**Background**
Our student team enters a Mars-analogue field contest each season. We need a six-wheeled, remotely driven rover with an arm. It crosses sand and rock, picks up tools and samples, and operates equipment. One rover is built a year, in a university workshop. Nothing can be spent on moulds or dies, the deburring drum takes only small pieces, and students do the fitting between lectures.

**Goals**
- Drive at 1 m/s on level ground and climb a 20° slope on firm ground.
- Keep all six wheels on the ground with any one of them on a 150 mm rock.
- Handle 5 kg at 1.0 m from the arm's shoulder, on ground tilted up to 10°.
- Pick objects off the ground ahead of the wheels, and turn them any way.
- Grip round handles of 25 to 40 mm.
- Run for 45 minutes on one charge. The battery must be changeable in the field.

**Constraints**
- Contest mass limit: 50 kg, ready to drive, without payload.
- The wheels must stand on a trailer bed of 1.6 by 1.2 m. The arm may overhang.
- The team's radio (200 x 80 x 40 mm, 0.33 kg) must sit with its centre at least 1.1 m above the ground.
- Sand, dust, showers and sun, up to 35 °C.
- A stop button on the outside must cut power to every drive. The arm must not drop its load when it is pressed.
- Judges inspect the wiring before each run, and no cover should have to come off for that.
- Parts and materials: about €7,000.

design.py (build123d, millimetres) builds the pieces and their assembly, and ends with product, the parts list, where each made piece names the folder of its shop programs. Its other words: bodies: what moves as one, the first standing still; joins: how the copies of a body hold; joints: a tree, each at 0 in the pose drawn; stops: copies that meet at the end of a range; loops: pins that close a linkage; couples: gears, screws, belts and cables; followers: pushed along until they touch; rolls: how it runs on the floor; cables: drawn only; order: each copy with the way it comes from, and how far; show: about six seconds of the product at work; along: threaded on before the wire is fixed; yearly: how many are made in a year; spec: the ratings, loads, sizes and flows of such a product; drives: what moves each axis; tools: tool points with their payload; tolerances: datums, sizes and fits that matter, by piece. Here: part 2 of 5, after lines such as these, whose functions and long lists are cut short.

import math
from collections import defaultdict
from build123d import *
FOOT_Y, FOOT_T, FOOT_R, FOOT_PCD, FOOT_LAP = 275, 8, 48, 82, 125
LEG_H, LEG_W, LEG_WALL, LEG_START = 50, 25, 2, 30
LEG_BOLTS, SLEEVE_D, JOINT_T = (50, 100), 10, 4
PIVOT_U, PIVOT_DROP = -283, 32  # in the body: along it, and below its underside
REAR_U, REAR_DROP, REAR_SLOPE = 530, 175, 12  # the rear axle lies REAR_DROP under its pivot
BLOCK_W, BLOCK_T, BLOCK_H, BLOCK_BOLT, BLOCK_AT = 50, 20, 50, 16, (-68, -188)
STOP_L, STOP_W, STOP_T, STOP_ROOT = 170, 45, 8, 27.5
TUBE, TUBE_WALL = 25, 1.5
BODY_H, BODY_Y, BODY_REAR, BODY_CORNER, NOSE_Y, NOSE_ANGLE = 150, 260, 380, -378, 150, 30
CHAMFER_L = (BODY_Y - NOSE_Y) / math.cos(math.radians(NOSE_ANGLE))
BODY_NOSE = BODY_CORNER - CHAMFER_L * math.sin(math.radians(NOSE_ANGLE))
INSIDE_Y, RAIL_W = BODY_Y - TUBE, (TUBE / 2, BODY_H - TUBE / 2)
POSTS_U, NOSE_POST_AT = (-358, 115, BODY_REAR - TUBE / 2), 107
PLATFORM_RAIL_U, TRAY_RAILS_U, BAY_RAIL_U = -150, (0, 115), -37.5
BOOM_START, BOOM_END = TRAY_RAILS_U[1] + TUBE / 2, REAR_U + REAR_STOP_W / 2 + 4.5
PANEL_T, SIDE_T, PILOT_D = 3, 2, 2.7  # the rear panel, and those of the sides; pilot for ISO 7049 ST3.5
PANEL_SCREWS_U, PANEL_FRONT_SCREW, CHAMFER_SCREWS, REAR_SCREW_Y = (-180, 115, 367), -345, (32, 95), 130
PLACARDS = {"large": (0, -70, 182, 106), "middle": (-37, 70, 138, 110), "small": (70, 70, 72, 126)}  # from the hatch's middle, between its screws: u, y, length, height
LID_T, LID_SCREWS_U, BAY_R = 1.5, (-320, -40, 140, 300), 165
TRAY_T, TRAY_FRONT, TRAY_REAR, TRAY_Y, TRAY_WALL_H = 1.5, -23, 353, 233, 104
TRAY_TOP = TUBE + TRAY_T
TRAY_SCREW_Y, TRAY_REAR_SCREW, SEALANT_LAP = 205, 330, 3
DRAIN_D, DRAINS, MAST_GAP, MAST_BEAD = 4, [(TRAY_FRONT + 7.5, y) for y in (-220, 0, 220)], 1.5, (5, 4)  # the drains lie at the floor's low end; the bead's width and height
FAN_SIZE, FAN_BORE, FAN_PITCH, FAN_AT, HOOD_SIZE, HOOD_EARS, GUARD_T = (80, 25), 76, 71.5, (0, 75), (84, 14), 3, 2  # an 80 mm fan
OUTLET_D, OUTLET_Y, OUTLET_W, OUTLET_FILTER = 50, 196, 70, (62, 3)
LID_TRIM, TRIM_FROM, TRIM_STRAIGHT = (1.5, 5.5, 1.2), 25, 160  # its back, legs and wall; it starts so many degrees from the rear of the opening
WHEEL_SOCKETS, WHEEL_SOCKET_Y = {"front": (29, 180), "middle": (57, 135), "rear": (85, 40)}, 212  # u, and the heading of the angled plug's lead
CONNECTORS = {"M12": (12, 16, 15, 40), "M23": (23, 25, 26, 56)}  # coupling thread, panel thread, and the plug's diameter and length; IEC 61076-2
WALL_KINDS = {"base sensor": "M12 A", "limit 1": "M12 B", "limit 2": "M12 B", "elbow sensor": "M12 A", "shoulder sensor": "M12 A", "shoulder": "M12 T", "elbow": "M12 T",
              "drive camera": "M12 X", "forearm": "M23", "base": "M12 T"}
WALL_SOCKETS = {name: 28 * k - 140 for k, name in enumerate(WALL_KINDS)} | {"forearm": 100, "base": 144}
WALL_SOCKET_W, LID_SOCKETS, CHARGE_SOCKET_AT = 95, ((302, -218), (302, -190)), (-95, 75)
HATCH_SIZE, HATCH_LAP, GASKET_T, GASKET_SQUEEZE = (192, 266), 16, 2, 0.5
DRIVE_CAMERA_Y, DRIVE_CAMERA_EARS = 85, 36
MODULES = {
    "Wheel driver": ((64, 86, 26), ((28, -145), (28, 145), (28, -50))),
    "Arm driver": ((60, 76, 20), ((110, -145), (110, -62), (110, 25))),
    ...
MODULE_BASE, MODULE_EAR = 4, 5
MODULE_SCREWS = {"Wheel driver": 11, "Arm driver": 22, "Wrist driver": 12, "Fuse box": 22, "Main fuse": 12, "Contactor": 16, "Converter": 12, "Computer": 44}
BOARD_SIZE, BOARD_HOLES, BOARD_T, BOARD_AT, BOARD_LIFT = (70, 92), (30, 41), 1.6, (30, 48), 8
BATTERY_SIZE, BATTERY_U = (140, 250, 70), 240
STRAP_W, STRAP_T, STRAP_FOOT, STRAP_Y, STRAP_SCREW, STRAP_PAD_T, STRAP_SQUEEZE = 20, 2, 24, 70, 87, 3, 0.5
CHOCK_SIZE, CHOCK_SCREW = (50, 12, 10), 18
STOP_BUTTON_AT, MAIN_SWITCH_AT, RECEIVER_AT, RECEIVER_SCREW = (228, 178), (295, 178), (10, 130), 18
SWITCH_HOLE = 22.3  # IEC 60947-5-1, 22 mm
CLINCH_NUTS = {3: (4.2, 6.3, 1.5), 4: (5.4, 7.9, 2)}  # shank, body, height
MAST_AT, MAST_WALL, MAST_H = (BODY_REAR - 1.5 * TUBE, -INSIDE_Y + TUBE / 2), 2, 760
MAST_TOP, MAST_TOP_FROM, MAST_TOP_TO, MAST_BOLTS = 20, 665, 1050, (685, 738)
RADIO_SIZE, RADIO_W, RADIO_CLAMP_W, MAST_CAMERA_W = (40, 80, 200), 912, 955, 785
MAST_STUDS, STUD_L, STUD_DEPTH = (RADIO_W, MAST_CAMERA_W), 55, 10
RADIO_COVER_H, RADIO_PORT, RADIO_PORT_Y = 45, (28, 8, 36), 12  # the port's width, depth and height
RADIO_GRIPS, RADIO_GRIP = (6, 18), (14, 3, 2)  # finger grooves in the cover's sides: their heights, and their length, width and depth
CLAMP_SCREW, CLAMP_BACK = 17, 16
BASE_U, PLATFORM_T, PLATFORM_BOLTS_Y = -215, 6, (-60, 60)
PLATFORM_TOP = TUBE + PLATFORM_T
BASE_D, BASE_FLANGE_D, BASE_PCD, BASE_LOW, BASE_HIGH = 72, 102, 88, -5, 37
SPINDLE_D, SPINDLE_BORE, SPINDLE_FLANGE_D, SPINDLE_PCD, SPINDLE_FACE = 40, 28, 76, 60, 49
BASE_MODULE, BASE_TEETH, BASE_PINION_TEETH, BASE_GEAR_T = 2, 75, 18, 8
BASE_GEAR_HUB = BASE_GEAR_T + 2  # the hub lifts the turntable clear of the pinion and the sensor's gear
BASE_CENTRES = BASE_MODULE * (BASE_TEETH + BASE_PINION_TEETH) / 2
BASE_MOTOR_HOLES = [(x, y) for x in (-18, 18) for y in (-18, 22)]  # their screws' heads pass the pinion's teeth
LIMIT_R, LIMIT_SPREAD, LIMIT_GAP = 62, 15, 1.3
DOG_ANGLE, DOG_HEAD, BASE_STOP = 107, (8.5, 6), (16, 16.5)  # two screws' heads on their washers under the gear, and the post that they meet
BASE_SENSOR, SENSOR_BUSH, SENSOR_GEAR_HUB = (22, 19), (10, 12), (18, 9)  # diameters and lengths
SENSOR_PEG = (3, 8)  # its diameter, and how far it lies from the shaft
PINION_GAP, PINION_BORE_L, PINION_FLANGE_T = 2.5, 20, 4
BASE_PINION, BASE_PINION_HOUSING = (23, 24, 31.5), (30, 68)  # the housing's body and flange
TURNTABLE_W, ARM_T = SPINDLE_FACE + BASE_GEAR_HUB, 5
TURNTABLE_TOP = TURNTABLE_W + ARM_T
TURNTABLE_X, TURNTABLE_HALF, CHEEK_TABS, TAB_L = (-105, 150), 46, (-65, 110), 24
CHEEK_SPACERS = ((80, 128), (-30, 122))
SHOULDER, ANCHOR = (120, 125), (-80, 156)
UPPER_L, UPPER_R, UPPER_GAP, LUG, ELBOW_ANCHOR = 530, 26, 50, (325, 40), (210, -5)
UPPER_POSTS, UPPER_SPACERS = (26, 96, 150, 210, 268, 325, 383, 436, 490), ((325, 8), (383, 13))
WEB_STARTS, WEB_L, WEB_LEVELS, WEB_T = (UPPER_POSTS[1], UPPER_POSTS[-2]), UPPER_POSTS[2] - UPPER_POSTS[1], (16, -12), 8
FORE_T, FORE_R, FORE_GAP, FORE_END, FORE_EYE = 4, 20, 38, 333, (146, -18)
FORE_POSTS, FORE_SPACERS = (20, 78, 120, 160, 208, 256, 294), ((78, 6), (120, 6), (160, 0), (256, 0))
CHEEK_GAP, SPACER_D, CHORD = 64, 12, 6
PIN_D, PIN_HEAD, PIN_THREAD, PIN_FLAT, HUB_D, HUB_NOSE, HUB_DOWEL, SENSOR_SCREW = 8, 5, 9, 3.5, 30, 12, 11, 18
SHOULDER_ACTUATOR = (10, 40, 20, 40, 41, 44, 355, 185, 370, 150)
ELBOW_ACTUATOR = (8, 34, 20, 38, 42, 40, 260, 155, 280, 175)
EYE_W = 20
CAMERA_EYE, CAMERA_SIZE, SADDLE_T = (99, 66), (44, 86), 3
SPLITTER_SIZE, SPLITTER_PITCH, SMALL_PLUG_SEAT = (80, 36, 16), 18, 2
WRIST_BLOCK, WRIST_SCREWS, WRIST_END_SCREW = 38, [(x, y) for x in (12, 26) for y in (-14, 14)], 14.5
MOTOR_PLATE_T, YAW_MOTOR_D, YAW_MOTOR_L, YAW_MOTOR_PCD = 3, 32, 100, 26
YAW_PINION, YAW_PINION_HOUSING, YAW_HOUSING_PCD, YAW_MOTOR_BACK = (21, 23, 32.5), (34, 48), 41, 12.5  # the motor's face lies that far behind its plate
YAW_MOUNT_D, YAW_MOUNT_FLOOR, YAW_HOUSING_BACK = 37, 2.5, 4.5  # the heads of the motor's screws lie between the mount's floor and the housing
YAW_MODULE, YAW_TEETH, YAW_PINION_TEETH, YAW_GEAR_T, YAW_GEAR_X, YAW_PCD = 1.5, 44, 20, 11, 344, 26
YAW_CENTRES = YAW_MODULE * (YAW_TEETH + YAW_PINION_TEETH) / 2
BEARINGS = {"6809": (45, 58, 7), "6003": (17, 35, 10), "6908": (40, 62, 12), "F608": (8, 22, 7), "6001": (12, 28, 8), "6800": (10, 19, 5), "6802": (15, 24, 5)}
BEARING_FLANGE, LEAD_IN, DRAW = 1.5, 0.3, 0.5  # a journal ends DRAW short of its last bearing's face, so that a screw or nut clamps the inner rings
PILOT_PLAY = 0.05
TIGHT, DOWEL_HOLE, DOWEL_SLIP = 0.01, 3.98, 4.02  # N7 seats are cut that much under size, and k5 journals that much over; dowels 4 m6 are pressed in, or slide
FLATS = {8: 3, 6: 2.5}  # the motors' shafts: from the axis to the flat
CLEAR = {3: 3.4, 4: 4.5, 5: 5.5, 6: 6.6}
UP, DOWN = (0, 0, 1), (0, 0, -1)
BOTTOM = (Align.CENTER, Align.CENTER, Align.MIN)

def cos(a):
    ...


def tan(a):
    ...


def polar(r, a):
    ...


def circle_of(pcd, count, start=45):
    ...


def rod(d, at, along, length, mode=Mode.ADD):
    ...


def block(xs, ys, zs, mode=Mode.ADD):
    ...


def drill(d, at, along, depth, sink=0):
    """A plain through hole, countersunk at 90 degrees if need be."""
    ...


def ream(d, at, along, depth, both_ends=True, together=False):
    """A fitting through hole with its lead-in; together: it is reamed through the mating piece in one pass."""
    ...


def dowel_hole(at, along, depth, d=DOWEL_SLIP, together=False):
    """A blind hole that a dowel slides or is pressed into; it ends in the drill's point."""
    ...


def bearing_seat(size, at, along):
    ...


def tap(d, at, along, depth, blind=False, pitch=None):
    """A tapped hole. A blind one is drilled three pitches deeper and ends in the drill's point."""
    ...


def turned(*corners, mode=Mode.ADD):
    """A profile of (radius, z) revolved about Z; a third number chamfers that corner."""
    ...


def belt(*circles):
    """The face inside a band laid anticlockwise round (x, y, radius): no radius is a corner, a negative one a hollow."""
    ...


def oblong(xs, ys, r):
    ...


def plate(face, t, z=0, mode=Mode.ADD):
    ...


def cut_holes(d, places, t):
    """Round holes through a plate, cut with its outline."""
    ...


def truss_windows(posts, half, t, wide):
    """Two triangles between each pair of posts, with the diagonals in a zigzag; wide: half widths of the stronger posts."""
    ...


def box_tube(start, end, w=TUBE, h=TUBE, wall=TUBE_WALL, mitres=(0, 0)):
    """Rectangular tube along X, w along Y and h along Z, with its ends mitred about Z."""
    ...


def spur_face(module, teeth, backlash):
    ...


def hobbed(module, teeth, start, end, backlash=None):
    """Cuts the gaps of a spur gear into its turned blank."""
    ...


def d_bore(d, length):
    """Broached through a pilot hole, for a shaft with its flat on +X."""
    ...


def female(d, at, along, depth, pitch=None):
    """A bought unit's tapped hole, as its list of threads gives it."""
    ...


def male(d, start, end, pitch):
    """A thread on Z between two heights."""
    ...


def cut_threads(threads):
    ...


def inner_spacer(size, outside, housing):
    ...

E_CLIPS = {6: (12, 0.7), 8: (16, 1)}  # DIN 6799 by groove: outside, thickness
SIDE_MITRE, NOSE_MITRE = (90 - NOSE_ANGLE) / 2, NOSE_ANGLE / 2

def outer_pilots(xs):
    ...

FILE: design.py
def make_nose_rail():
    half = NOSE_Y - TUBE / 2 * tan(NOSE_MITRE)
    with BuildPart() as p:
        box_tube(-half, half, mitres=(-NOSE_MITRE, NOSE_MITRE))
        for s in (-1, 1):
            drill(PILOT_D, (DRIVE_CAMERA_Y + s * DRIVE_CAMERA_EARS, 0, -TUBE / 2), UP, TUBE_WALL)
    return p.part


def make_post():
    with BuildPart() as p:
        box_tube(TUBE, BODY_H - TUBE)
        drill(3, (BODY_H / 2, -TUBE / 2, 0), (0, 1, 0), TUBE_WALL)  # vent for welding
    return p.part


def make_bay_rail():
    with BuildPart() as p:
        box_tube(-INSIDE_Y, INSIDE_Y)
        drill(3, (0, 0, -TUBE / 2), UP, TUBE_WALL)  # vent for welding
    return p.part


def make_tray_rail():
    with BuildPart() as p:
        box_tube(-INSIDE_Y, INSIDE_Y)
        for x in (-TRAY_SCREW_Y, TRAY_SCREW_Y):
            drill(PILOT_D, (x, 0, TUBE / 2), DOWN, TUBE_WALL)
    return p.part


def make_platform_rail():
    with BuildPart() as p:
        box_tube(-INSIDE_Y, INSIDE_Y)
        for x in PLATFORM_BOLTS_Y:
            drill(SLEEVE_D, (x, 0, TUBE / 2), DOWN, TUBE)
    return p.part


def make_upper_rear_rail():
    with BuildPart() as p:
        box_tube(-INSIDE_Y, INSIDE_Y)
        outer_pilots((-REAR_SCREW_Y, REAR_SCREW_Y))
        drill(SLEEVE_D, (-MAST_AT[1], TUBE / 2, 0), (0, -1, 0), TUBE)
    return p.part


def make_lower_rear_rail():
    with BuildPart() as p:
        box_tube(LEG_H / 2, INSIDE_Y)
        outer_pilots((REAR_SCREW_Y,))
        drill(SLEEVE_D, (-MAST_AT[1], TUBE / 2, 0), (0, -1, 0), TUBE)
    return p.part


def block_holes(xs):
    """The pillow blocks' screws bear on the lower wall; a wider hole above lets them and the key in."""
    for x in xs:
        for y in (-BLOCK_BOLT, BLOCK_BOLT):
            drill(12, (x, y, TUBE / 2), DOWN, LEG_WALL, sink=12 + 2 * LEAD_IN)
            drill(CLEAR[6], (x, y, -TUBE / 2), UP, LEG_WALL)


def make_pivot_beam():
    with BuildPart() as p:
        box_tube(-INSIDE_Y, INSIDE_Y, LEG_H, TUBE, LEG_WALL)
        block_holes([s * (FOOT_Y + LEG_W / 2 + z) for s in (-1, 1) for z in BLOCK_AT])
        for x in PLATFORM_BOLTS_Y:
            drill(SLEEVE_D, (x, 0, TUBE / 2), DOWN, TUBE)
    return p.part


def make_tail_boom():
    with BuildPart() as p:
        box_tube(BOOM_START, BOOM_END, LEG_H, TUBE, LEG_WALL)
        block_holes([REAR_U + z for z in BLOCK_AT])
        drill(PILOT_D, (TRAY_REAR_SCREW, 0, TUBE / 2), DOWN, LEG_WALL)
    return p.part


# ---------------------------------------------------------------- panels, lid, tray, mast
SIDE_SCREWS = [(u, w) for u in PANEL_SCREWS_U for w in RAIL_W] + [(PANEL_FRONT_SCREW, RAIL_W[1])]
CHAMFER_PANEL_SCREWS = [(x, w) for x in CHAMFER_SCREWS for w in RAIL_W]
REAR_SCREWS = [(y, w) for y in (-REAR_SCREW_Y, REAR_SCREW_Y) for w in RAIL_W]
LID_SCREWS = [(u, s * (BODY_Y - TUBE / 2)) for u in LID_SCREWS_U for s in (-1, 1)]
TRAY_SCREWS = [(u, s * TRAY_SCREW_Y) for u in TRAY_RAILS_U for s in (-1, 1)] + [(TRAY_REAR_SCREW, 0)]
STRAP_SCREWS = [(BATTERY_U + a * STRAP_SCREW, b * STRAP_Y) for a in (-1, 1) for b in (-1, 1)]
BOARD_POSTS = [(a * BOARD_HOLES[0], b * BOARD_HOLES[1]) for a in (-1, 1) for b in (-1, 1)]
CHOCKS = [(BATTERY_U, s * (BATTERY_SIZE[1] / 2 + 0.5 + CHOCK_SIZE[1] / 2)) for s in (-1, 1)]
CHOCK_SCREWS = [(u + s * CHOCK_SCREW, y) for u, y in CHOCKS for s in (-1, 1)]
WHEEL_HOLES = [(u, s * WHEEL_SOCKET_Y) for u, _ in WHEEL_SOCKETS.values() for s in (-1, 1)]
FAN_SCREWS = [(a * FAN_PITCH / 2, b * FAN_PITCH / 2) for a in (-1, 1) for b in (-1, 1)]
HATCH_SCREWS = [(a * (HATCH_SIZE[0] + HATCH_LAP) / 2, b * (HATCH_SIZE[1] + HATCH_LAP) / 2) for a in (-1, 1) for b in (-1, 0, 1)]
WALL_SIZES = {name: kind.split()[0] for name, kind in WALL_KINDS.items()}
WALL_HOLES = [(y, WALL_SOCKET_W, CONNECTORS[WALL_SIZES[name]][1] + 0.2) for name, y in WALL_SOCKETS.items()] + [(s * OUTLET_Y, OUTLET_W, OUTLET_D) for s in (-1, 1)]
MAST_NOTCH = (MAST_AT[0] - TUBE / 2 - MAST_GAP, MAST_AT[1] + TUBE / 2 + MAST_GAP)
LID_TIP = (BODY_NOSE + 7.5, NOSE_Y + 4.5, 4)


def module_screws(name):
    width = MODULES[name][0][1]
    return [(s * MODULE_SCREWS[name], s * (width / 2 - MODULE_EAR)) for s in (-1, 1)]


def make_side_panel():
    with BuildPart() as p:
        plate(oblong((BODY_CORNER, BODY_REAR), (0, BODY_H), 2), SIDE_T)
        plate(oblong((BODY_CORNER - 10, PIVOT_U + STOP_L / 2 + 5), (-10, TUBE + 5), 3), SIDE_T, mode=Mode.SUBTRACT)  # clears the stop and its weld
        cut_holes(4.5, SIDE_SCREWS, SIDE_T)
    return p.part


def make_chamfer_panel():
    with BuildPart() as p:
        plate(oblong((0, CHAMFER_L), (0, BODY_H), 2), SIDE_T)
        cut_holes(4.5, CHAMFER_PANEL_SCREWS, SIDE_T)
    return p.part


def make_rear_panel():
    with BuildPart() as p:
        plate(oblong((-BODY_Y, BODY_Y), (0, BODY_H), 2), PANEL_T)
        plate(oblong((-LEG_H / 2 - 5, LEG_H / 2 + 5), (-10, TUBE + 0.5), 3), PANEL_T, mode=Mode.SUBTRACT)
        cut_holes(4.5, REAR_SCREWS, PANEL_T)
        cut_holes(14, [(MAST_AT[1], w) for w in RAIL_W], PANEL_T)
        cut_holes(SWITCH_HOLE, [CHARGE_SOCKET_AT], PANEL_T)
        cut_holes(FAN_BORE, [FAN_AT], PANEL_T)
        cut_holes(CLEAR[4], [(FAN_AT[0] + y, FAN_AT[1] + w) for y, w in FAN_SCREWS], PANEL_T)
    return p.part


def make_fan():
    """Blows filtered air in over the battery, and on past the computer and drivers. Its blades are not drawn"""
    size, deep = FAN_SIZE
    with BuildPart() as p:
        plate(oblong((-size / 2, size / 2), (-size / 2, size / 2), 4), deep)
        rod(FAN_BORE, (0, 0, 0), UP, deep, Mode.SUBTRACT)
        rod(32, (0, 0, 0), UP, deep - 2)
        with PolarLocations(0, 2, 45, 180):
            Box(size, 3, 2.5, align=BOTTOM)
        cut_holes(CLEAR[4], FAN_SCREWS, deep)
    return p.part


def make_fan_hood():
    """Its louvres slope down and outward over a filter mat"""
    size, deep = HOOD_SIZE
    inside = FAN_PITCH / 2 - 7
    with BuildPart() as p:
        plate(oblong((-size / 2, size / 2), (-size / 2, size / 2), 4), HOOD_EARS)
        block((-inside - 2, inside + 2), (-size / 2, size / 2), (0, deep))
        block((-inside, inside), (2 - size / 2, size / 2 - 2), (0, deep), Mode.SUBTRACT)
        with Locations((0, 0, deep - 4.5)), GridLocations(0, 8, 1, 9):
            Box(2 * inside, 1.2, 11, rotation=(45, 0, 0))
        cut_holes(CLEAR[4], FAN_SCREWS, HOOD_EARS)
    return p.part


def make_finger_guard():
    """On the fan's inner side, which a hand can reach through the hatch"""
    with BuildPart() as p:
        with BuildSketch():
            for r in range(FAN_BORE // 2 + 1, 10, -7):
                Circle(r)
                Circle(r - 1.5, mode=Mode.SUBTRACT)
            with PolarLocations(0, 2, 45, 180):
                Rectangle(FAN_PITCH / cos(45), 2)
            with Locations(*FAN_SCREWS):
                Circle(4.2)
        extrude(amount=GUARD_T)
        cut_holes(CLEAR[4], FAN_SCREWS, GUARD_T)
    return p.part


def placard(size):
    with BuildPart() as p:
        with BuildSketch():
            RectangleRounded(*PLACARDS[size][2:], 2)
        extrude(amount=1)
    return p.part


def make_large_placard():
    return placard("large")


def make_middle_placard():
    return placard("middle")


def make_small_placard():
    return placard("small")


def hatch_face(lap):
    """The opening through which the battery is changed, grown by that lap."""
    x, y = (size / 2 + lap for size in HATCH_SIZE)
    return oblong((-x, x), (-y, y), 4 + lap / 4)


def make_hatch():
    with BuildPart() as p:
        plate(hatch_face(HATCH_LAP), LID_T)
        cut_holes(CLEAR[4], HATCH_SCREWS, LID_T)
    return p.part


def make_hatch_gasket():
    """Closed-cell EPDM foam, soft enough for the thin hatch to press it evenly"""
    with BuildPart() as p:
        plate(hatch_face(HATCH_LAP - 2), GASKET_T)
        plate(hatch_face(2), GASKET_T, mode=Mode.SUBTRACT)
        cut_holes(CLEAR[4], HATCH_SCREWS, GASKET_T)
    return p.part


def make_lid():
    u, y, r = LID_TIP
    with BuildPart() as p:
        plate(belt((u, -y, r), (BODY_CORNER, -BODY_Y), (MAST_NOTCH[0], -BODY_Y), (MAST_NOTCH[0] + MAST_GAP, MAST_NOTCH[1] - MAST_GAP, -MAST_GAP),
                   (BODY_REAR, MAST_NOTCH[1]), (BODY_REAR - 2, BODY_Y - 2, 2), (BODY_CORNER, BODY_Y), LID_TIP, (BASE_U, 0, -BAY_R)), LID_T)
        cut_holes(4.2, LID_SCREWS, LID_T)
        cut_holes(SWITCH_HOLE, [STOP_BUTTON_AT, MAIN_SWITCH_AT], LID_T)
        cut_holes(CONNECTORS["M12"][1] + 0.2, LID_SOCKETS, LID_T)
        plate(Pos(BATTERY_U, 0) * hatch_face(0), LID_T, mode=Mode.SUBTRACT)
        for x, y in HATCH_SCREWS:
            drill(CLINCH_NUTS[4][0], (BATTERY_U + x, y, LID_T), DOWN, LID_T)
        cut_holes(12, [RECEIVER_AT], LID_T)
        cut_holes(CLEAR[3], [(RECEIVER_AT[0], RECEIVER_AT[1] + s * RECEIVER_SCREW) for s in (-1, 1)], LID_T)
    return p.part


def make_edge_trim():
    """A rubber channel on one side of the lid's opening, about the arm's axis, so that no swinging lead meets a cut edge"""
    (back, leg, wall), tip = LID_TRIM, Vector(LID_TIP[0] - BASE_U, LID_TIP[1])
    end = math.degrees(math.atan2(tip.Y, tip.X) - math.acos((BAY_R + LID_TIP[2]) / tip.length))
    with BuildPart() as p:
        with BuildLine() as edge:
            arc = CenterArc((0, 0), BAY_R, TRIM_FROM, end - TRIM_FROM)
            PolarLine(arc @ 1, TRIM_STRAIGHT, end + 90)
        with BuildSketch(Plane.XZ.rotated((0, 0, TRIM_FROM))):
            add(oblong((BAY_R - back, BAY_R + leg), (-LID_T / 2 - wall, LID_T / 2 + wall), 1))
            with Locations((BAY_R + leg, 0)):
                Rectangle(2 * leg, LID_T, mode=Mode.SUBTRACT)
        sweep(path=edge.line)
    return p.part


def make_tray():
    """The floor of the electronics bay, with its front wall folded up"""
    t, bend = TRAY_T, TRAY_FRONT + 2 * TRAY_T
    with BuildPart() as p:
        with BuildSketch(Plane.XZ):
            add(belt((bend, 2 * t, 2 * t), (TRAY_REAR, 0), (TRAY_REAR, t), (bend, 2 * t, -t), (TRAY_FRONT + t, TRAY_WALL_H), (TRAY_FRONT, TRAY_WALL_H)))
        extrude(amount=TRAY_Y, both=True)
        block((MAST_NOTCH[0], TRAY_REAR), (-TRAY_Y, MAST_NOTCH[1]), (0, t), Mode.SUBTRACT)
        cut_holes(4.2, TRAY_SCREWS, t)
        cut_holes(CONNECTORS["M12"][1] + 0.2, WHEEL_HOLES, t)
        for y, w, d in WALL_HOLES:
            rod(d, (TRAY_FRONT, y, w - TUBE), (1, 0, 0), t, Mode.SUBTRACT)
        for x, y in DRAINS:
            drill(DRAIN_D, (x, y, 0), UP, t)
        for x, y in CHOCK_SCREWS:
            drill(CLINCH_NUTS[3][0], (x, y, t), DOWN, t)
        for x, y in BOARD_POSTS:
            drill(4.2, (BOARD_AT[0] + x, BOARD_AT[1] + y, t), DOWN, t)
        for x, y in STRAP_SCREWS:
            drill(CLINCH_NUTS[4][0], (x, y, t), DOWN, t)
        for name, (_, places) in MODULES.items():
            for u, y in places:
                for dx, dy in module_screws(name):
                    drill(CLINCH_NUTS[3][0], (u + dx, y + dy, t), DOWN, t)
    return p.part


def make_bay_sealant():
    """The bead that closes the seam between the tray and the frame, and round the mast's foot"""
    face, bend, top = BAY_RAIL_U + TUBE / 2, TRAY_FRONT + 2 * TRAY_T, TUBE + TRAY_WALL_H
    side, rear, floor, under = INSIDE_Y + SEALANT_LAP, BODY_REAR - TUBE + SEALANT_LAP, (TUBE, TRAY_TOP), BODY_H - TUBE
    with BuildPart() as p:
        block((face, rear), (-side, side), floor)
        block((face, MAST_NOTCH[0]), (-TRAY_Y, TRAY_Y), floor, Mode.SUBTRACT)
        block((face, TRAY_REAR), (MAST_NOTCH[1], TRAY_Y), floor, Mode.SUBTRACT)
        for u, y in [MAST_AT, *[(u, s * (BODY_Y - TUBE / 2)) for u in POSTS_U[1:] for s in (-1, 1)]]:
            block((u - TUBE / 2, u + TUBE / 2), (y - TUBE / 2, y + TUBE / 2), floor, Mode.SUBTRACT)
        block((face, TRAY_FRONT), (-TRAY_Y, TRAY_Y), (under, top))
        for s in (-1, 1):
            block((face, bend), (s * TRAY_Y, s * side), (TUBE, under))
            block((face, bend), (s * TRAY_Y, s * INSIDE_Y), (under, top))
    return p.part


def make_mast_bead():
    """Silicone round the mast: it fills the lid's notch, and laps onto the lid and both rails"""
    half, (wide, high) = TUBE / 2, MAST_BEAD
    out, notch = half + wide, half + MAST_GAP
    with BuildPart() as p:
        plate(oblong((-out, out), (-out, out), wide), high, LID_T)
        chamfer(p.edges().group_by(Axis.Z)[-1], high - 1)
        plate(belt((-half, half, MAST_GAP), (-notch, -out), (half, -half, wide), (out, notch)), LID_T)
        block((-half, half), (-half, half), (0, LID_T + high), Mode.SUBTRACT)
    return p.part


STRAP_H, STRAP_SPAN = BATTERY_SIZE[2] + STRAP_PAD_T - STRAP_SQUEEZE, BATTERY_SIZE[0] / 2 + 0.5


def make_battery_strap():
    t, x, h, end = STRAP_T, STRAP_SPAN, STRAP_H, STRAP_SPAN + STRAP_FOOT
    with BuildPart() as p:
        with BuildSketch(Plane.XZ):
            add(belt((-end, 0), (-x - 2 * t, 2 * t, 2 * t), (t - x, h - t, -t), (x - t, h - t, -t), (x + 2 * t, 2 * t, 2 * t), (end, 0),
                     (end, t), (x + 2 * t, 2 * t, -t), (x - t, h - t, 2 * t), (t - x, h - t, 2 * t), (-x - 2 * t, 2 * t, -t), (-end, t)))
        extrude(amount=STRAP_W / 2, both=True)
        cut_holes(CLEAR[4], [(-STRAP_SCREW, 0), (STRAP_SCREW, 0)], t)
    return p.part


def make_strap_pad():
    """Squeezed between a strap and the battery"""
    with BuildPart() as p:
        Box(BATTERY_SIZE[0] - 10, STRAP_W, STRAP_PAD_T, align=BOTTOM)
    return p.part


def make_battery_chock():
    """Keeps the battery from sliding sideways"""
    length, width, high = CHOCK_SIZE
    with BuildPart() as p:
        plate(oblong((-length / 2, length / 2), (-width / 2, width / 2), 3), high)
        chamfer(p.edges().group_by(Axis.Z)[-1], 1.5)
        cut_holes(CLEAR[3], [(-CHOCK_SCREW, 0), (CHOCK_SCREW, 0)], high)
    return p.part


def make_battery():
    with BuildPart() as p:
        Box(*BATTERY_SIZE, align=BOTTOM)
        fillet(p.edges(), 3)
    return p.part


def make_module(name):
    """A boxed unit on a base with two ears, and a terminal strip along each long edge of its top."""
    length, width, high = MODULES[name][0]
    with BuildPart() as p:
        plate(oblong((-length / 2, length / 2), (-width / 2, width / 2), 3), MODULE_BASE)
        block((-length / 2, length / 2), (2 * MODULE_EAR - width / 2, width / 2 - 2 * MODULE_EAR), (MODULE_BASE, high - 8))
        for s in (-1, 1):
            block((s * length / 2, s * (length / 2 - 10)), (13 - width / 2, width / 2 - 13), (high - 8, high))
        cut_holes(CLEAR[3], module_screws(name), MODULE_BASE)
    return p.part


def make_controller_board():
    with BuildPart() as p:
        with BuildSketch():
            Rectangle(*BOARD_SIZE)
        extrude(amount=BOARD_T)
        cut_holes(3.2, BOARD_POSTS, BOARD_T)
    return p.part


SWITCH_THREAD = [male(22, 0, -14, 1)]


def make_stop_button():
    with BuildPart() as p:
        turned((0, -40), (10, -40), (10, -14), (11, -14), (11, 0), (15, 0), (15, 8, 1), (9, 8), (9, 14), (19, 14), (19, 22, 4), (0, 24))
    return p.part


def make_main_switch():
    with BuildPart() as p:
        turned((0, -40), (10, -40), (10, -14), (11, -14), (11, 0), (19, 0), (19, 8, 2), (0, 8))
        plate(oblong((-20, 20), (-4, 4), 3), 12, 8)
    return p.part


def make_charge_socket():
    """With its cap on"""
    with BuildPart() as p:
        turned((0, -24), (10, -24), (10, -14), (11, -14), (11, 0), (14, 0), (14, 3), (12.5, 3), (12.5, 12, 1.5), (0, 12))
    return p.part


RECEIVER_THREADS = [female(3, (0, s * RECEIVER_SCREW, 0), UP, 7) for s in (-1, 1)]


def make_satellite_receiver():
    with BuildPart() as p:
        plate(oblong((-24, 24), (-26, 26), 10), 48)
        fillet(p.edges().group_by(Axis.Z)[-1], 6)
        cut_threads(RECEIVER_THREADS)
    return p.part


def make_drive_camera():
    """Hangs under its two ears and looks along -X."""
    with BuildPart() as p:
        plate(oblong((-12, 12), (-DRIVE_CAMERA_EARS - 7, DRIVE_CAMERA_EARS + 7), 4), 3, -3)
        plate(oblong((-16, 14), (-28, 28), 4), 27, -30)
        rod(18, (-16, 0, -16), (-1, 0, 0), 6)
        rod(12, (-22, 0, -16), (1, 0, 0), 2, Mode.SUBTRACT)
        for s in (-1, 1):
            rod(4.2, (0, s * DRIVE_CAMERA_EARS, 0), DOWN, 3, Mode.SUBTRACT)
    return p.part


def make_mast():
    with BuildPart() as p:
        box_tube(0, MAST_H, wall=MAST_WALL)
        for x in RAIL_W:
            drill(SLEEVE_D, (x, 0, TUBE / 2), DOWN, TUBE)
        for x in MAST_BOLTS:
            drill(CLEAR[5], (x, 0, TUBE / 2), DOWN, TUBE)
    return p.part


def make_mast_top():
    with BuildPart() as p:
        box_tube(MAST_TOP_FROM, MAST_TOP_TO, MAST_TOP, MAST_TOP)
        for x in (*MAST_BOLTS, *MAST_STUDS):
            drill(CLEAR[5], (x, 0, MAST_TOP / 2), DOWN, MAST_TOP)
    return p.part


def make_pole_clamp():
    """A saddle behind the mast; it stops short of what it holds, so its screws squeeze the tube."""
    half = MAST_TOP / 2
    with BuildPart() as p:
        plate(oblong((0, CLAMP_BACK), (-CLAMP_SCREW - 8, CLAMP_SCREW + 8), 2), 32, -16)
        rod(32, (CLAMP_BACK - 1, -half, 0), (0, 1, 0), MAST_TOP)
        block((-half, half), (-half - 0.2, half + 0.2), (-20, 20), Mode.SUBTRACT)
        for s in (-1, 1):
            rod(CLEAR[5], (0, s * CLAMP_SCREW, 0), (1, 0, 0), CLAMP_BACK, Mode.SUBTRACT)
    return p.part


STUD_THREADS = [female(5, (-MAST_TOP / 2, 0, 0), (-1, 0, 0), STUD_DEPTH)]
RADIO_THREADS = STUD_THREADS + [female(5, (-MAST_TOP / 2, s * CLAMP_SCREW, RADIO_CLAMP_W - RADIO_W), (-1, 0, 0), 12) for s in (-1, 1)]


def make_radio():
    """The foot of its case is a slide-off cover, with a port for the cable in its front and finger grooves in its sides."""
    (deep, wide, high), (port_w, port_deep, port_h), back = RADIO_SIZE, RADIO_PORT, -MAST_TOP / 2
    seam = RADIO_COVER_H - high / 2
    with BuildPart() as p:
        case = oblong((back - deep, back), (-wide / 2, wide / 2), 12)
        plate(case, high, -high / 2)
        fillet(p.edges().group_by(Axis.Z)[-1], 5)
        plate(case, 1, seam, Mode.SUBTRACT)
        plate(oblong((back - deep + 0.8, back - 0.8), (0.8 - wide / 2, wide / 2 - 0.8), 11.2), 1, seam)
        block((back - deep, back - deep + port_deep), (RADIO_PORT_Y - port_w / 2, RADIO_PORT_Y + port_w / 2), (-high / 2, port_h - high / 2), Mode.SUBTRACT)
        long, tall, sunk = RADIO_GRIP
        for s in (-1, 1):
            for w in RADIO_GRIPS:
                block((back - 4 - long, back - 4), (s * (wide / 2 - sunk), s * wide / 2), (w - high / 2, w + tall - high / 2), Mode.SUBTRACT)
        cut_threads(RADIO_THREADS)
    return p.part


def make_mast_camera():
    back = -MAST_TOP / 2
    with BuildPart() as p:
        plate(oblong((back - 24, back), (-24, 24), 3), 38, -19)
        rod(20, (back - 24, 0, 0), (-1, 0, 0), 8)
        rod(13, (back - 32, 0, 0), (1, 0, 0), 2, Mode.SUBTRACT)
        cut_threads(STUD_THREADS)
    return p.part


# ---------------------------------------------------------------- arm base: Z is the axis of the turntable
PLATFORM_BOLTS = [(u - BASE_U, y) for u in (PIVOT_U, PLATFORM_RAIL_U) for y in PLATFORM_BOLTS_Y]

BASE_SCREWS = circle_of(BASE_PCD, 6, 30)
LIMIT_SWITCHES = [polar(LIMIT_R, -90 + s * LIMIT_SPREAD) for s in (-1, 1)]
DOGS = [polar(LIMIT_R, -90 + s * DOG_ANGLE) for s in (-1, 1)]  # each reaches its own switch at 90 degrees, and the post beyond it
SWITCH_FACE = SPINDLE_FACE - DOG_HEAD[1] - LIMIT_GAP
BASE_MOTOR_THREADS = [female(4, (x, y, 0), DOWN, 8) for x, y in BASE_MOTOR_HOLES]
SPINDLE_THREAD, SPINDLE_NUT_T = 12, 11


def make_platform():
    t, front, rear = PLATFORM_T, PIVOT_U - LEG_H / 2 + 8 - BASE_U, PLATFORM_RAIL_U + TUBE / 2 - 8 - BASE_U
    near, far = PLATFORM_BOLTS_Y[0] - 8, PLATFORM_BOLTS_Y[1] + 8
    with BuildPart() as p:
        plate(belt((front, near, 8), (0, -BASE_CENTRES, 14), (rear, near, 8), (rear, far, 8), (0, BASE_CENTRES, 42), (front, far, 8)), t)
        cut_holes(BASE_D + 0.3, [(0, 0)], t)
        cut_holes(BASE_PINION_HOUSING[0] + 0.2, [(0, BASE_CENTRES)], t)
        cut_holes(CLEAR[6], [*PLATFORM_BOLTS, (0, -LIMIT_R)], t)
        drill(SENSOR_BUSH[0] + 0.2, (0, -BASE_CENTRES, t), DOWN, t)
        drill(SENSOR_PEG[0] + 0.2, (SENSOR_PEG[1], -BASE_CENTRES, t), DOWN, t)
        for x, y in BASE_MOTOR_HOLES:
            drill(CLEAR[4], (x, BASE_CENTRES + y, t), DOWN, t)
        for x, y in BASE_SCREWS:
            tap(5, (x, y, t), DOWN, t)
        for x, y in LIMIT_SWITCHES:
            tap(8, (x, y, t), DOWN, t, pitch=1)
    return p.part


def make_base_housing():
    _, outside, width = BEARINGS["6908"]
    r, seat, flange = BASE_D / 2, (outside - TIGHT) / 2, BASE_FLANGE_D / 2
    with BuildPart() as p:
        turned((seat, BASE_LOW, 0.5), (r, BASE_LOW, 1), (r, PLATFORM_TOP), (flange, PLATFORM_TOP, 0.5), (flange, BASE_HIGH, 0.5), (seat, BASE_HIGH, 0.5),
               (seat, BASE_HIGH - width), (seat - 2, BASE_HIGH - width), (seat - 2, BASE_LOW + width), (seat, BASE_LOW + width))  # seats for bearings 6908
        for x, y in BASE_SCREWS:
            drill(CLEAR[5], (x, y, BASE_HIGH), DOWN, BASE_HIGH - PLATFORM_TOP)
    return p.part


def make_spindle():
    r, bore, flange, low, under, top = SPINDLE_D / 2, SPINDLE_BORE / 2, SPINDLE_FLANGE_D / 2, BASE_LOW - SPINDLE_THREAD, BASE_HIGH + 4, TURNTABLE_TOP - 0.5
    seat = r + TIGHT / 2
    with BuildPart() as p:
        turned((bore, low, 1), (r, low, 1), (r, BASE_LOW - 1.5), (r - 1.2, BASE_LOW - 1.5), (r - 1.2, BASE_LOW + 1.5), (seat, BASE_LOW + 1.5, 0.5), (seat, BASE_LOW + 13),
               (r - 0.25, BASE_LOW + 14), (r - 0.25, BASE_HIGH - 14), (seat, BASE_HIGH - 13), (seat, BASE_HIGH), (r + 3, BASE_HIGH), (r + 3, under),
               (flange, under, 0.5), (flange, SPINDLE_FACE, 0.5), (r - 0.02, SPINDLE_FACE), (r - 0.02, top, 0.5), (bore, top, 1))  # M40 x 1.5 for lock nut KMK 8
        for x, y in circle_of(SPINDLE_PCD, 4):
            tap(6, (x, y, SPINDLE_FACE), DOWN, SPINDLE_FACE - under)
    return p.part


def make_spindle_spacer():
    return inner_spacer("6908", 45, BASE_HIGH - BASE_LOW)


def make_spindle_nut():
    """Its relieved face, at z = 0, bears on the inner ring."""
    with BuildPart() as p:
        turned((SPINDLE_D / 2, 0), (23, 0), (29, 2), (29, SPINDLE_NUT_T), (SPINDLE_D / 2, SPINDLE_NUT_T))
        with PolarLocations(29, 4):
            Box(5, 6, 2 * SPINDLE_NUT_T, mode=Mode.SUBTRACT)
    return p.part


def make_base_gear():
    tip, t, hub = BASE_MODULE * (BASE_TEETH / 2 + 1), BASE_GEAR_T, SPINDLE_FLANGE_D / 2
    with BuildPart() as p:
        turned((SPINDLE_D / 2, 0, 0.5), (tip, 0), (tip, t), (hub, t), (hub, BASE_GEAR_HUB, 0.5), (SPINDLE_D / 2, BASE_GEAR_HUB, 0.5))
        hobbed(BASE_MODULE, BASE_TEETH, 0, t)
        for x, y in circle_of(SPINDLE_PCD, 4):
            drill(CLEAR[6], (x, y, BASE_GEAR_HUB), DOWN, BASE_GEAR_HUB)
        for x, y in circle_of(108, 8, 0):
            if abs(y) > 1:
                drill(24, (x, y, t), DOWN, t)
        for x, y in DOGS:
            tap(5, (x, y, t), DOWN, t)
    return p.part


def pinion(module, teeth, bore, size, levels):
    """Its journal runs in two bearings, so the motor's shaft gives it torque alone, by the flat of its bore"""
    tip, pilot, journal, room = module * (teeth / 2 + 1), FLATS[bore], (BEARINGS[size][0] + TIGHT) / 2, bore / 2 + 0.5
    shoulder, first, last = (z - PINION_GAP for z in levels)
    with BuildPart() as p:
        turned((pilot, 0, bore / 2 - pilot + LEAD_IN), (journal, 0, 0.4), (journal, shoulder), (journal + 1.25, shoulder), (journal + 1.25, first), (tip, first), (tip, last),
               (room, last), (room, PINION_BORE_L), (pilot, PINION_BORE_L))
        d_bore(bore, PINION_BORE_L)
        hobbed(module, teeth, first, last)
    return p.part


def pinion_seats(size, diameters, back, flange_end, length):
    """The body of a pinion's housing, with a seat at each end; levels are from its motor's face"""
    _, outside, width = BEARINGS[size]
    seat, (r, flange), rear, front = (outside - TIGHT) / 2, (d / 2 for d in diameters), max(back, PINION_GAP) + width, length - width
    turned((seat, back, LEAD_IN), (r, back, 0.5), (r, flange_end - PINION_FLANGE_T), (flange, flange_end - PINION_FLANGE_T, 0.3), (flange, flange_end, 0.3), (r, flange_end),
           (r, length, 0.5), (seat, length, LEAD_IN), (seat, front), (seat - 1.4, front), (seat - 1.4, rear), (seat, rear))


def make_base_pinion():
    return pinion(BASE_MODULE, BASE_PINION_TEETH, 8, "6802", BASE_PINION)


def make_base_pinion_spacer():
    return inner_spacer("6802", 17.6, BASE_PINION[0] - PINION_GAP)


def make_base_pinion_housing():
    """The motor's pilot enters its rear seat"""
    top = PLATFORM_T + PINION_FLANGE_T
    with BuildPart() as p:
        pinion_seats("6802", BASE_PINION_HOUSING, 0.5, top, BASE_PINION[0])
        for x, y in BASE_MOTOR_HOLES:
            drill(CLEAR[4], (x, y, top), DOWN, PINION_FLANGE_T)
    return p.part


def make_base_motor():
    with BuildPart() as p:
        plate(oblong((-23, 23), (-23, 38), 4), 34, -34)
        rod(31, (4, 38, -17), (0, 1, 0), 72)
        rod(BEARINGS["6802"][1] - PILOT_PLAY, (0, 0, 0), UP, 2)
        rod(8.1, (0, 0, 2), DOWN, 22, Mode.SUBTRACT)
        cut_threads(BASE_MOTOR_THREADS)
    return p.part


def make_flat_shaft(d, inside, length, flat_from=2):
    with BuildPart() as p:
        turned((0, 0.1 - inside), (d / 2 - 0.01, 0.1 - inside), (d / 2 - 0.01, length, 0.3), (0, length))
        block((FLATS[d] - 0.01, d), (-d, d), (flat_from, length), Mode.SUBTRACT)
    return p.part


def make_limit_switch():
    with BuildPart() as p:
        turned((0, -34), (3.2, -34), (3.2, -30), (4, -30), (4, 0, 0.4), (0, 0))
    return p.part


def make_base_stop():
    """Ends the swing on both sides, before the leads in the spindle are wrung"""
    d, high = BASE_STOP
    with BuildPart() as p:
        turned((0, 0), (d / 2, 0, 0.3), (d / 2, high, 0.3), (0, high))
        tap(6, (0, 0, 0), UP, 10, blind=True)
    return p.part


def make_base_sensor():
    """A three-turn potentiometer, geared to the base, whose angle it knows from power-up; a peg keeps it from turning"""
    (d, deep), (bush, high), (peg, at) = BASE_SENSOR, SENSOR_BUSH, SENSOR_PEG
    with BuildPart() as p:
        turned((0, -deep), (d / 2, -deep, 1), (d / 2, 0, 0.5), (bush / 2, 0), (bush / 2, high), (3.05, high), (3.05, -8), (0, -8))
        rod(peg, (at, 0, 0), UP, 2)
    return p.part


SENSOR_GEAR_THREADS = [female(4, (SENSOR_GEAR_HUB[0] / 2, 0, -SENSOR_GEAR_HUB[1] / 2), (-1, 0, 0), SENSOR_GEAR_HUB[0] / 2 - FLATS[6])]


def make_sensor_gear():
    """A set screw in its hub bears on the shaft's flat"""
    (hub, long), face = SENSOR_GEAR_HUB, BASE_GEAR_T - 1
    with BuildPart() as p:
        plate(spur_face(BASE_MODULE, BASE_PINION_TEETH, 0.12), face)
        rod(hub, (0, 0, 0), DOWN, long)
        rod(6, (0, 0, face), DOWN, face + long, Mode.SUBTRACT)
        rod(4, (0, 0, -long / 2), (1, 0, 0), hub / 2, Mode.SUBTRACT)
    return p.part


def make_turntable():
    """X points forward, to the shoulder."""
    with BuildPart() as p:
        plate(oblong(TURNTABLE_X, (-TURNTABLE_HALF, TURNTABLE_HALF), 10), ARM_T)
        cut_holes(SPINDLE_D + 0.2, [(0, 0)], ARM_T)
        cut_holes(CLEAR[6], circle_of(SPINDLE_PCD, 4), ARM_T)
        plate(oblong((84, 134), (-20, 20), 8), ARM_T, mode=Mode.SUBTRACT)
        for s in (-1, 1):
            for x in CHEEK_TABS:
                block((x - TAB_L / 2 - 0.1, x + TAB_L / 2 + 0.1), (s * (CHEEK_GAP / 2 - 0.1), s * (CHEEK_GAP / 2 + ARM_T + 0.1)), (0, ARM_T), Mode.SUBTRACT)
    return p.part


SPLITTER_SOCKETS = [(k * SPLITTER_PITCH, s * SPLITTER_PITCH / 2) for s in (1, -1) for k in (-1.5, -0.5, 0.5, 1.5)]
SPLITTER_THREADS = [female(8, (x, y, SPLITTER_SIZE[2] + 1), UP, 7, 1) | {"male": True} for x, y in SPLITTER_SOCKETS]


def make_splitter():
    """Shares the forearm's cable out to eight M8 sockets of three kinds; two spacers' screws hold it"""
    half, (length, width, high) = (FORE_SPACERS[3][0] - FORE_SPACERS[2][0]) / 2, SPLITTER_SIZE
    with BuildPart() as p:
        plate(belt((-half, 0, 7), (half, 0, 7)), SADDLE_T)
        plate(oblong((-length / 2, length / 2), (-width / 2, width / 2), 3), high)
        for x, y in SPLITTER_SOCKETS:
            rod(8, (x, y, high), UP, 8)
        cut_holes(CLEAR[5], [(-half, 0), (half, 0)], SADDLE_T)
    return p.part


def pivot_seat(x, y):
    """Seat for a flanged 608 bearing, and the two screws of the angle sensor."""
    ream(BEARINGS["F608"][1] - TIGHT, (x, y, ARM_T), DOWN, ARM_T)
    for s in (-1, 1):
        tap(3, (x, y + s * SENSOR_SCREW, ARM_T), DOWN, ARM_T)


def make_cheek():
    foot, t = TURNTABLE_TOP, ARM_T
    with BuildPart() as p:
        plate(belt((TURNTABLE_X[0] + 8, foot), (TURNTABLE_X[1] - 8, foot), (*SHOULDER, 25), (25, 178, -55), (*ANCHOR, 18)), t)
        for x in CHEEK_TABS:
            block((x - TAB_L / 2, x + TAB_L / 2), (foot - t + 0.5, foot), (0, t))
        plate(belt((-74, foot + 22, 7), (-5, foot + 22, 7), (-66, 126, 7)), t, mode=Mode.SUBTRACT)
        plate(belt((38, foot + 22, 7), (108, foot + 22, 7), (78, 108, 7)), t, mode=Mode.SUBTRACT)
        cut_holes(CLEAR[5], CHEEK_SPACERS, t)
        pivot_seat(*SHOULDER)  # both pairs of holes are reamed in line through the welded bracket
        ream(SHOULDER_ACTUATOR[0] + 4, (*ANCHOR, t), DOWN, t)
    return p.part


def make_cheek_spacer():
    """Holds the cheeks parallel and their distance true, while they are welded and after"""
    return spacer(CHEEK_GAP)


# ---------------------------------------------------------------- links
WEB_SCREWS = [(x + dx, y) for x in WEB_STARTS for dx in (0, WEB_L) for y in WEB_LEVELS]
HUB_DOWELS = [(0, s * HUB_DOWEL) for s in (-1, 1)]


def hub_seat(t):
    """A hub's nose is pressed into it; then two holes are reamed through plate and hub together, for the dowels that clock the hub"""
    ream(HUB_NOSE, (0, 0, t), DOWN, t)
    for x, y in HUB_DOWELS:
        ream(DOWEL_HOLE, (x, y, t), DOWN, t, together=True)


def make_upper_plate():
    r, t = UPPER_R, ARM_T
    with BuildPart() as p:
        plate(belt((0, 0, r), (UPPER_L, 0, r), (LUG[0] + 47, r + 30, -30), (*LUG, 14), (LUG[0] - 47, r + 30, -30)), t)
        truss_windows(UPPER_POSTS, r, t, {ELBOW_ANCHOR[0]: 11, UPPER_POSTS[0]: 0, LUG[0]: 8})
        hub_seat(t)
        pivot_seat(UPPER_L, 0)
        ream(SHOULDER_ACTUATOR[0] + 4, (*LUG, t), DOWN, t)
        ream(ELBOW_ACTUATOR[0] + 4, (*ELBOW_ANCHOR, t), DOWN, t)
        cut_holes(CLEAR[5], UPPER_SPACERS, t)
        cut_holes(CLEAR[4], WEB_SCREWS, t)
    return p.part


def make_upper_web():
    """Two struts and a diagonal. A pair of these closes a bay of the upper link into a box, which resists twist"""
    half, strut, r = UPPER_GAP / 2, 6, 2
    near, far = strut, WEB_L - strut
    with BuildPart() as p:
        plate(belt((-strut, -half), (near, -half), (far - r, half / 2, -r), (far, -half), (WEB_L + strut, -half),
                   (WEB_L + strut, half), (far, half), (near + r, -half / 2, -r), (near, half), (-strut, half)), WEB_T)
        for x in (0, WEB_L):
            for s in (-1, 1):
                tap(4, (x, s * half, WEB_T / 2), (0, -s, 0), 9, blind=True)
    return p.part


def make_forearm_plate():
    r, t, (x, y) = FORE_R, FORE_T, FORE_EYE
    with BuildPart() as p:
        plate(belt((0, 0, r), (x - 34, -r - 30, -30), (x, y, 12), (x + 34, -r - 30, -30), (FORE_END - 2, 2 - r, 2), (FORE_END - 2, r - 2, 2)), t)
        for posts in (FORE_POSTS[:3], FORE_POSTS[3:]):
            truss_windows(posts, r, t, {FORE_POSTS[0]: 0, FORE_POSTS[-1]: 0})
        cut_holes(16, [(x - 4, 5)], t)
        hub_seat(t)
        ream(ELBOW_ACTUATOR[0] + 4, (x, y, t), DOWN, t)
        cut_holes(CLEAR[5], FORE_SPACERS, t)
        for dx, dy in WRIST_SCREWS:
            drill(CLEAR[4], (FORE_END - WRIST_BLOCK + dx, dy, t), DOWN, t)
    return p.part


def spacer(length):
    with BuildPart() as p:
        turned((0, -length / 2), (SPACER_D / 2, -length / 2, 0.3), (SPACER_D / 2, length / 2, 0.3), (0, length / 2))
        for s in (-1, 1):
            tap(5, (0, 0, s * length / 2), (0, 0, -s), 11, blind=True)
    return p.part


def make_upper_spacer():
    return spacer(UPPER_GAP)


def make_forearm_spacer():
    return spacer(FORE_GAP)


def link_hub(gap, outer_gap):
    """Spaces a link's plates at its pivot. Its noses are pressed through them and bear on the bearings' inner rings; a set screw holds the pin"""
    nose, end = HUB_NOSE / 2 + 0.015, outer_gap / 2 - BEARING_FLANGE
    with BuildPart() as p:
        turned((PIN_D / 2, -end, 0.3), (nose, -end, 0.3), (nose, -gap / 2), (HUB_D / 2, -gap / 2, 0.5), (HUB_D / 2, gap / 2, 0.5), (nose, gap / 2),
               (nose, end, 0.3), (PIN_D / 2, end, 0.3))
        for s in (-1, 1):
            for x, y in HUB_DOWELS:
                dowel_hole((x, y, s * gap / 2), (0, 0, -s), 9, DOWEL_HOLE, together=True)
        tap(4, (0, HUB_D / 2, 0), (0, -1, 0), (HUB_D - PIN_D) / 2 + 0.6)
    return p.part


def make_shoulder_hub():
    return link_hub(UPPER_GAP, CHEEK_GAP)


def make_elbow_hub():
    return link_hub(FORE_GAP, UPPER_GAP)


def pivot_half(outer_gap):
    return outer_gap / 2 - BEARING_FLANGE + BEARINGS["F608"][2]


def pivot_pin(outer_gap):
    """Non-magnetic, with a pocket in its head for the sensor's magnet, a flat for the hub's set screw, and M6 at its tip"""
    r, half = PIN_D / 2 - 0.01, pivot_half(outer_gap)
    head = -half - PIN_HEAD
    with BuildPart() as p:
        turned((0, head + 3), (3.025, head + 3), (3.025, head), (6, head, 0.5), (6, -half), (r, -half), (r, half - 0.5, 0.3), (2.3, half - 0.5), (2.3, half + 1.5),
               (3, half + 1.5), (3, half + 1.5 + PIN_THREAD, 0.7), (0, half + 1.5 + PIN_THREAD))
        block((-r, r), (PIN_FLAT, PIN_D), (-PIN_D / 2, PIN_D / 2), Mode.SUBTRACT)
    return p.part


def make_shoulder_pin():
    return pivot_pin(CHEEK_GAP)


def make_elbow_pin():
    return pivot_pin(UPPER_GAP)


def make_angle_sensor():
    with BuildPart() as p:
        plate(belt((0, -SENSOR_SCREW, 5), (0, 0, 14), (0, SENSOR_SCREW, 5), (0, 0, 14)), 3)
        rod(28, (0, 0, 0), UP, 14)
        chamfer(p.edges().group_by(Axis.Z)[-1], 1)
        rod(23, (0, 0, 0), UP, 7, Mode.SUBTRACT)
        cut_holes(CLEAR[3], [(0, -SENSOR_SCREW), (0, SENSOR_SCREW)], 3)
    return p.part


def pin_boss(pin, gap, t):
    """Pressed into a plate from inside: it carries an actuator's pin and centres the eye."""
    spigot, body, inside = pin / 2 + 2.015, pin / 2 + 4, EYE_W / 2 + 0.2
    with BuildPart() as p:
        turned((pin / 2, inside, 0.3), (body, inside, 0.5), (body, gap / 2), (spigot, gap / 2), (spigot, gap / 2 + t, 0.3), (pin / 2, gap / 2 + t, 0.3))
    return p.part


def make_anchor_boss():
    return pin_boss(SHOULDER_ACTUATOR[0], CHEEK_GAP, ARM_T)


def make_lug_boss():
    return pin_boss(SHOULDER_ACTUATOR[0], UPPER_GAP, ARM_T)


def make_upper_boss():
    return pin_boss(ELBOW_ACTUATOR[0], UPPER_GAP, ARM_T)


def make_forearm_boss():
    return pin_boss(ELBOW_ACTUATOR[0], FORE_GAP, FORE_T)


def clevis_pin(d, gap, t):
    """With a groove for an E-clip, DIN 6799."""
    r, half, groove = d / 2 - 0.025, gap / 2 + t, d / 2 - 1
    near = half + 0.2
    far = near + E_CLIPS[d - 2][1] + 0.05
    with BuildPart() as p:
        turned((0, -half - 3), (r + 2, -half - 3, 0.5), (r + 2, -half), (r, -half), (r, near), (groove, near), (groove, far), (r, far),
               (r, far + 2.5, 0.6), (0, far + 2.5))
    return p.part


def make_anchor_pin():
    return clevis_pin(SHOULDER_ACTUATOR[0], CHEEK_GAP, ARM_T)


def make_lug_pin():
    return clevis_pin(SHOULDER_ACTUATOR[0], UPPER_GAP, ARM_T)


def make_upper_pin():
    return clevis_pin(ELBOW_ACTUATOR[0], UPPER_GAP, ARM_T)


def make_forearm_pin():
    return clevis_pin(ELBOW_ACTUATOR[0], FORE_GAP, FORE_T)


ACTUATOR_CAP, GEAR_CASE = 12, (14, 54)


def make_actuator(size):
    """The rear eye at the origin, the tube along X and the motor beside it on +Y."""
    eye, tube, ram, motor, offset, wide, tube_end, motor_end, _, _ = size
    start, end = GEAR_CASE
    with BuildPart() as p:
        with BuildSketch(Plane.YZ.offset(start)):
            add(belt((0, 0, wide / 2), (offset, 0, wide / 2)))
        extrude(amount=end - start)
        fillet(p.edges().group_by(Axis.X)[0], 4)
        plate(belt((0, 0, eye + 1), (start + 1, -eye - 1), (start + 1, eye + 1)), EYE_W, -EYE_W / 2)
        rod(tube, (end, 0, 0), (1, 0, 0), tube_end - ACTUATOR_CAP - end)
        rod(motor, (end, offset, 0), (1, 0, 0), motor_end - end)
        fillet(p.edges().filter_by(GeomType.CIRCLE).filter_by_position(Axis.X, motor_end - 0.1, motor_end + 0.1), 8)
        rod(ram + 0.1, (end, 0, 0), (1, 0, 0), tube_end, Mode.SUBTRACT)
        rod(eye, (0, 0, -EYE_W), UP, 2 * EYE_W, Mode.SUBTRACT)
    return p.part


def make_actuator_cap(size):
    _, tube, ram, *_ = size
    with BuildPart() as p:
        turned((ram / 2 + 0.05, -ACTUATOR_CAP), (tube / 2 + 0.5, -ACTUATOR_CAP), (tube / 2 + 0.5, 0, 2), (ram / 2 + 0.05, 0))
    return p.part


def make_actuator_rod(size):
    """The front eye at the origin."""
    eye, _, ram, *_, shut, _ = size
    with BuildPart() as p:
        plate(belt((0, 0, eye + 1), (-14, eye + 1), (-14, -eye - 1)), EYE_W, -EYE_W / 2)
        rod(ram, (-13, 0, 0), (-1, 0, 0), shut - GEAR_CASE[1] - 13)
        rod(eye, (0, 0, -EYE_W), UP, 2 * EYE_W, Mode.SUBTRACT)
    return p.part


def make_camera_bracket():
    """A saddle over the forearm, held by two spacers' screws, with a fork for the camera's lug."""
    (x0, y0), (x1, _), (x, y), inside = *FORE_SPACERS[:2], CAMERA_EYE, FORE_GAP / 2 + FORE_T
    outside, roof = inside + SADDLE_T, FORE_R + 6
    with BuildPart() as p:
        plate(belt((x0 - 8, -12, 6), (x1 + 3, -8, 6), (x1 + 4, roof - 5, 5), (x0 - 9, roof - 5, 5)), 2 * outside, -outside)
        plate(belt((x0 - 4, roof - 1), (x1 + 4, roof - 1), (x, y, 9)), 22, -11)
        block((0, FORE_END), (-FORE_R - 5, FORE_R + 0.3), (-inside, inside), Mode.SUBTRACT)
        block((0, FORE_END), (y - 12, y + 12), (-5, 5), Mode.SUBTRACT)
        for at in ((x0, y0), (x1, y0), CAMERA_EYE):
            rod(CLEAR[5], (*at, -outside), UP, 2 * outside, Mode.SUBTRACT)
    return p.part


CAMERA_AXIS = 34


def make_arm_camera():
    """Its lug at the origin; it looks along X, at the gripper."""
    d, length = CAMERA_SIZE
    with BuildPart() as p:
        rod(d, (-length / 2, CAMERA_AXIS, 0), (1, 0, 0), length)
        fillet(p.edges().filter_by(GeomType.CIRCLE).sort_by(Axis.X)[0], 16)
        fillet(p.edges().filter_by(GeomType.CIRCLE).sort_by(Axis.X)[-1], 4)
        plate(belt((0, 0, 8), (12, CAMERA_AXIS - 16), (-12, CAMERA_AXIS - 16)), 10, -5)
        rod(CLEAR[5], (0, 0, -5), UP, 10, Mode.SUBTRACT)
    return p.part


def make_camera_lens():
    with BuildPart() as p:
        turned((0, 0), (13, 0), (13, 8, 1), (9, 8), (9, 6), (0, 7))
    return p.part


# ---------------------------------------------------------------- wrist yaw: Z runs along the forearm, X to its outer side
WRIST_END_SCREWS = [(a * WRIST_END_SCREW, b * WRIST_END_SCREW) for a in (-1, 1) for b in (-1, 1)]
YAW_MOTOR_THREADS = [female(3, (x, y, 0), DOWN, 6) for x, y in circle_of(YAW_MOTOR_PCD, 4)]
YAW_FLANGE_T, WRIST_BORE, YAW_SENSOR_TURN, YAW_DOWEL = 4, 24, 45, (YAW_PCD / 2, 0)


def make_wrist_block():
    with BuildPart() as p:
        plate(oblong((-FORE_R, FORE_R), (-FORE_GAP / 2, FORE_GAP / 2), 1.5), WRIST_BLOCK)
        rod(WRIST_BORE, (0, 0, 0), UP, WRIST_BLOCK, Mode.SUBTRACT)
        bearing_seat("6001", (0, 0, 0), UP)
        bearing_seat("6001", (0, 0, WRIST_BLOCK), DOWN)
        for x, y in WRIST_END_SCREWS:
            tap(3, (x, y, WRIST_BLOCK), DOWN, 6, blind=True)
        for x, y in circle_of(2 * SENSOR_SCREW, 2, YAW_SENSOR_TURN):
            tap(3, (x, y, 0), UP, 6, blind=True)
        for z, x in WRIST_SCREWS:
            for s in (-1, 1):
                tap(4, (x, s * FORE_GAP / 2, z), (0, -s, 0), 7, blind=True)
    return p.part


def make_motor_plate():
    t = MOTOR_PLATE_T
    with BuildPart() as p:
        plate(belt((FORE_R - 3, 3 - FORE_GAP / 2, 3), (FORE_R - 3, FORE_GAP / 2 - 3, 3), (-YAW_CENTRES, 0, YAW_PINION_HOUSING[1] / 2 + 1)), t)
        cut_holes(WRIST_BORE, [(0, 0)], t)
        cut_holes(YAW_PINION_HOUSING[0] - PILOT_PLAY + 0.2, [(-YAW_CENTRES, 0)], t)
        for x, y in WRIST_END_SCREWS + [(x - YAW_CENTRES, y) for x, y in circle_of(YAW_HOUSING_PCD, 4)]:
            drill(CLEAR[3], (x, y, t), DOWN, t)
    return p.part


def make_yaw_motor():
    r, pilot = YAW_MOTOR_D / 2, (BEARINGS["6800"][1] - PILOT_PLAY) / 2
    with BuildPart() as p:
        turned((0, -YAW_MOTOR_L), (r - 1, -YAW_MOTOR_L, 2), (r - 1, -42), (r, -42), (r, 0, 0.5), (pilot, 0), (pilot, 2), (3.05, 2), (3.05, -12), (0, -12))
        cut_threads(YAW_MOTOR_THREADS)
    return p.part


def make_yaw_pinion():
    return pinion(YAW_MODULE, YAW_PINION_TEETH, 6, "6800", YAW_PINION)


def make_yaw_pinion_spacer():
    return inner_spacer("6800", 12.6, YAW_PINION[0] - YAW_HOUSING_BACK)


def make_yaw_pinion_housing():
    """Its flange lies on the motor plate, and its body passes the plate and centres the motor's mount"""
    (body, flange), top = YAW_PINION_HOUSING, YAW_MOTOR_BACK + MOTOR_PLATE_T + PINION_FLANGE_T
    with BuildPart() as p:
        pinion_seats("6800", (body - PILOT_PLAY, flange), YAW_HOUSING_BACK, top, YAW_PINION[0])
        for x, y in circle_of(YAW_HOUSING_PCD, 4):
            drill(CLEAR[3], (x, y, top), DOWN, PINION_FLANGE_T)
    return p.part
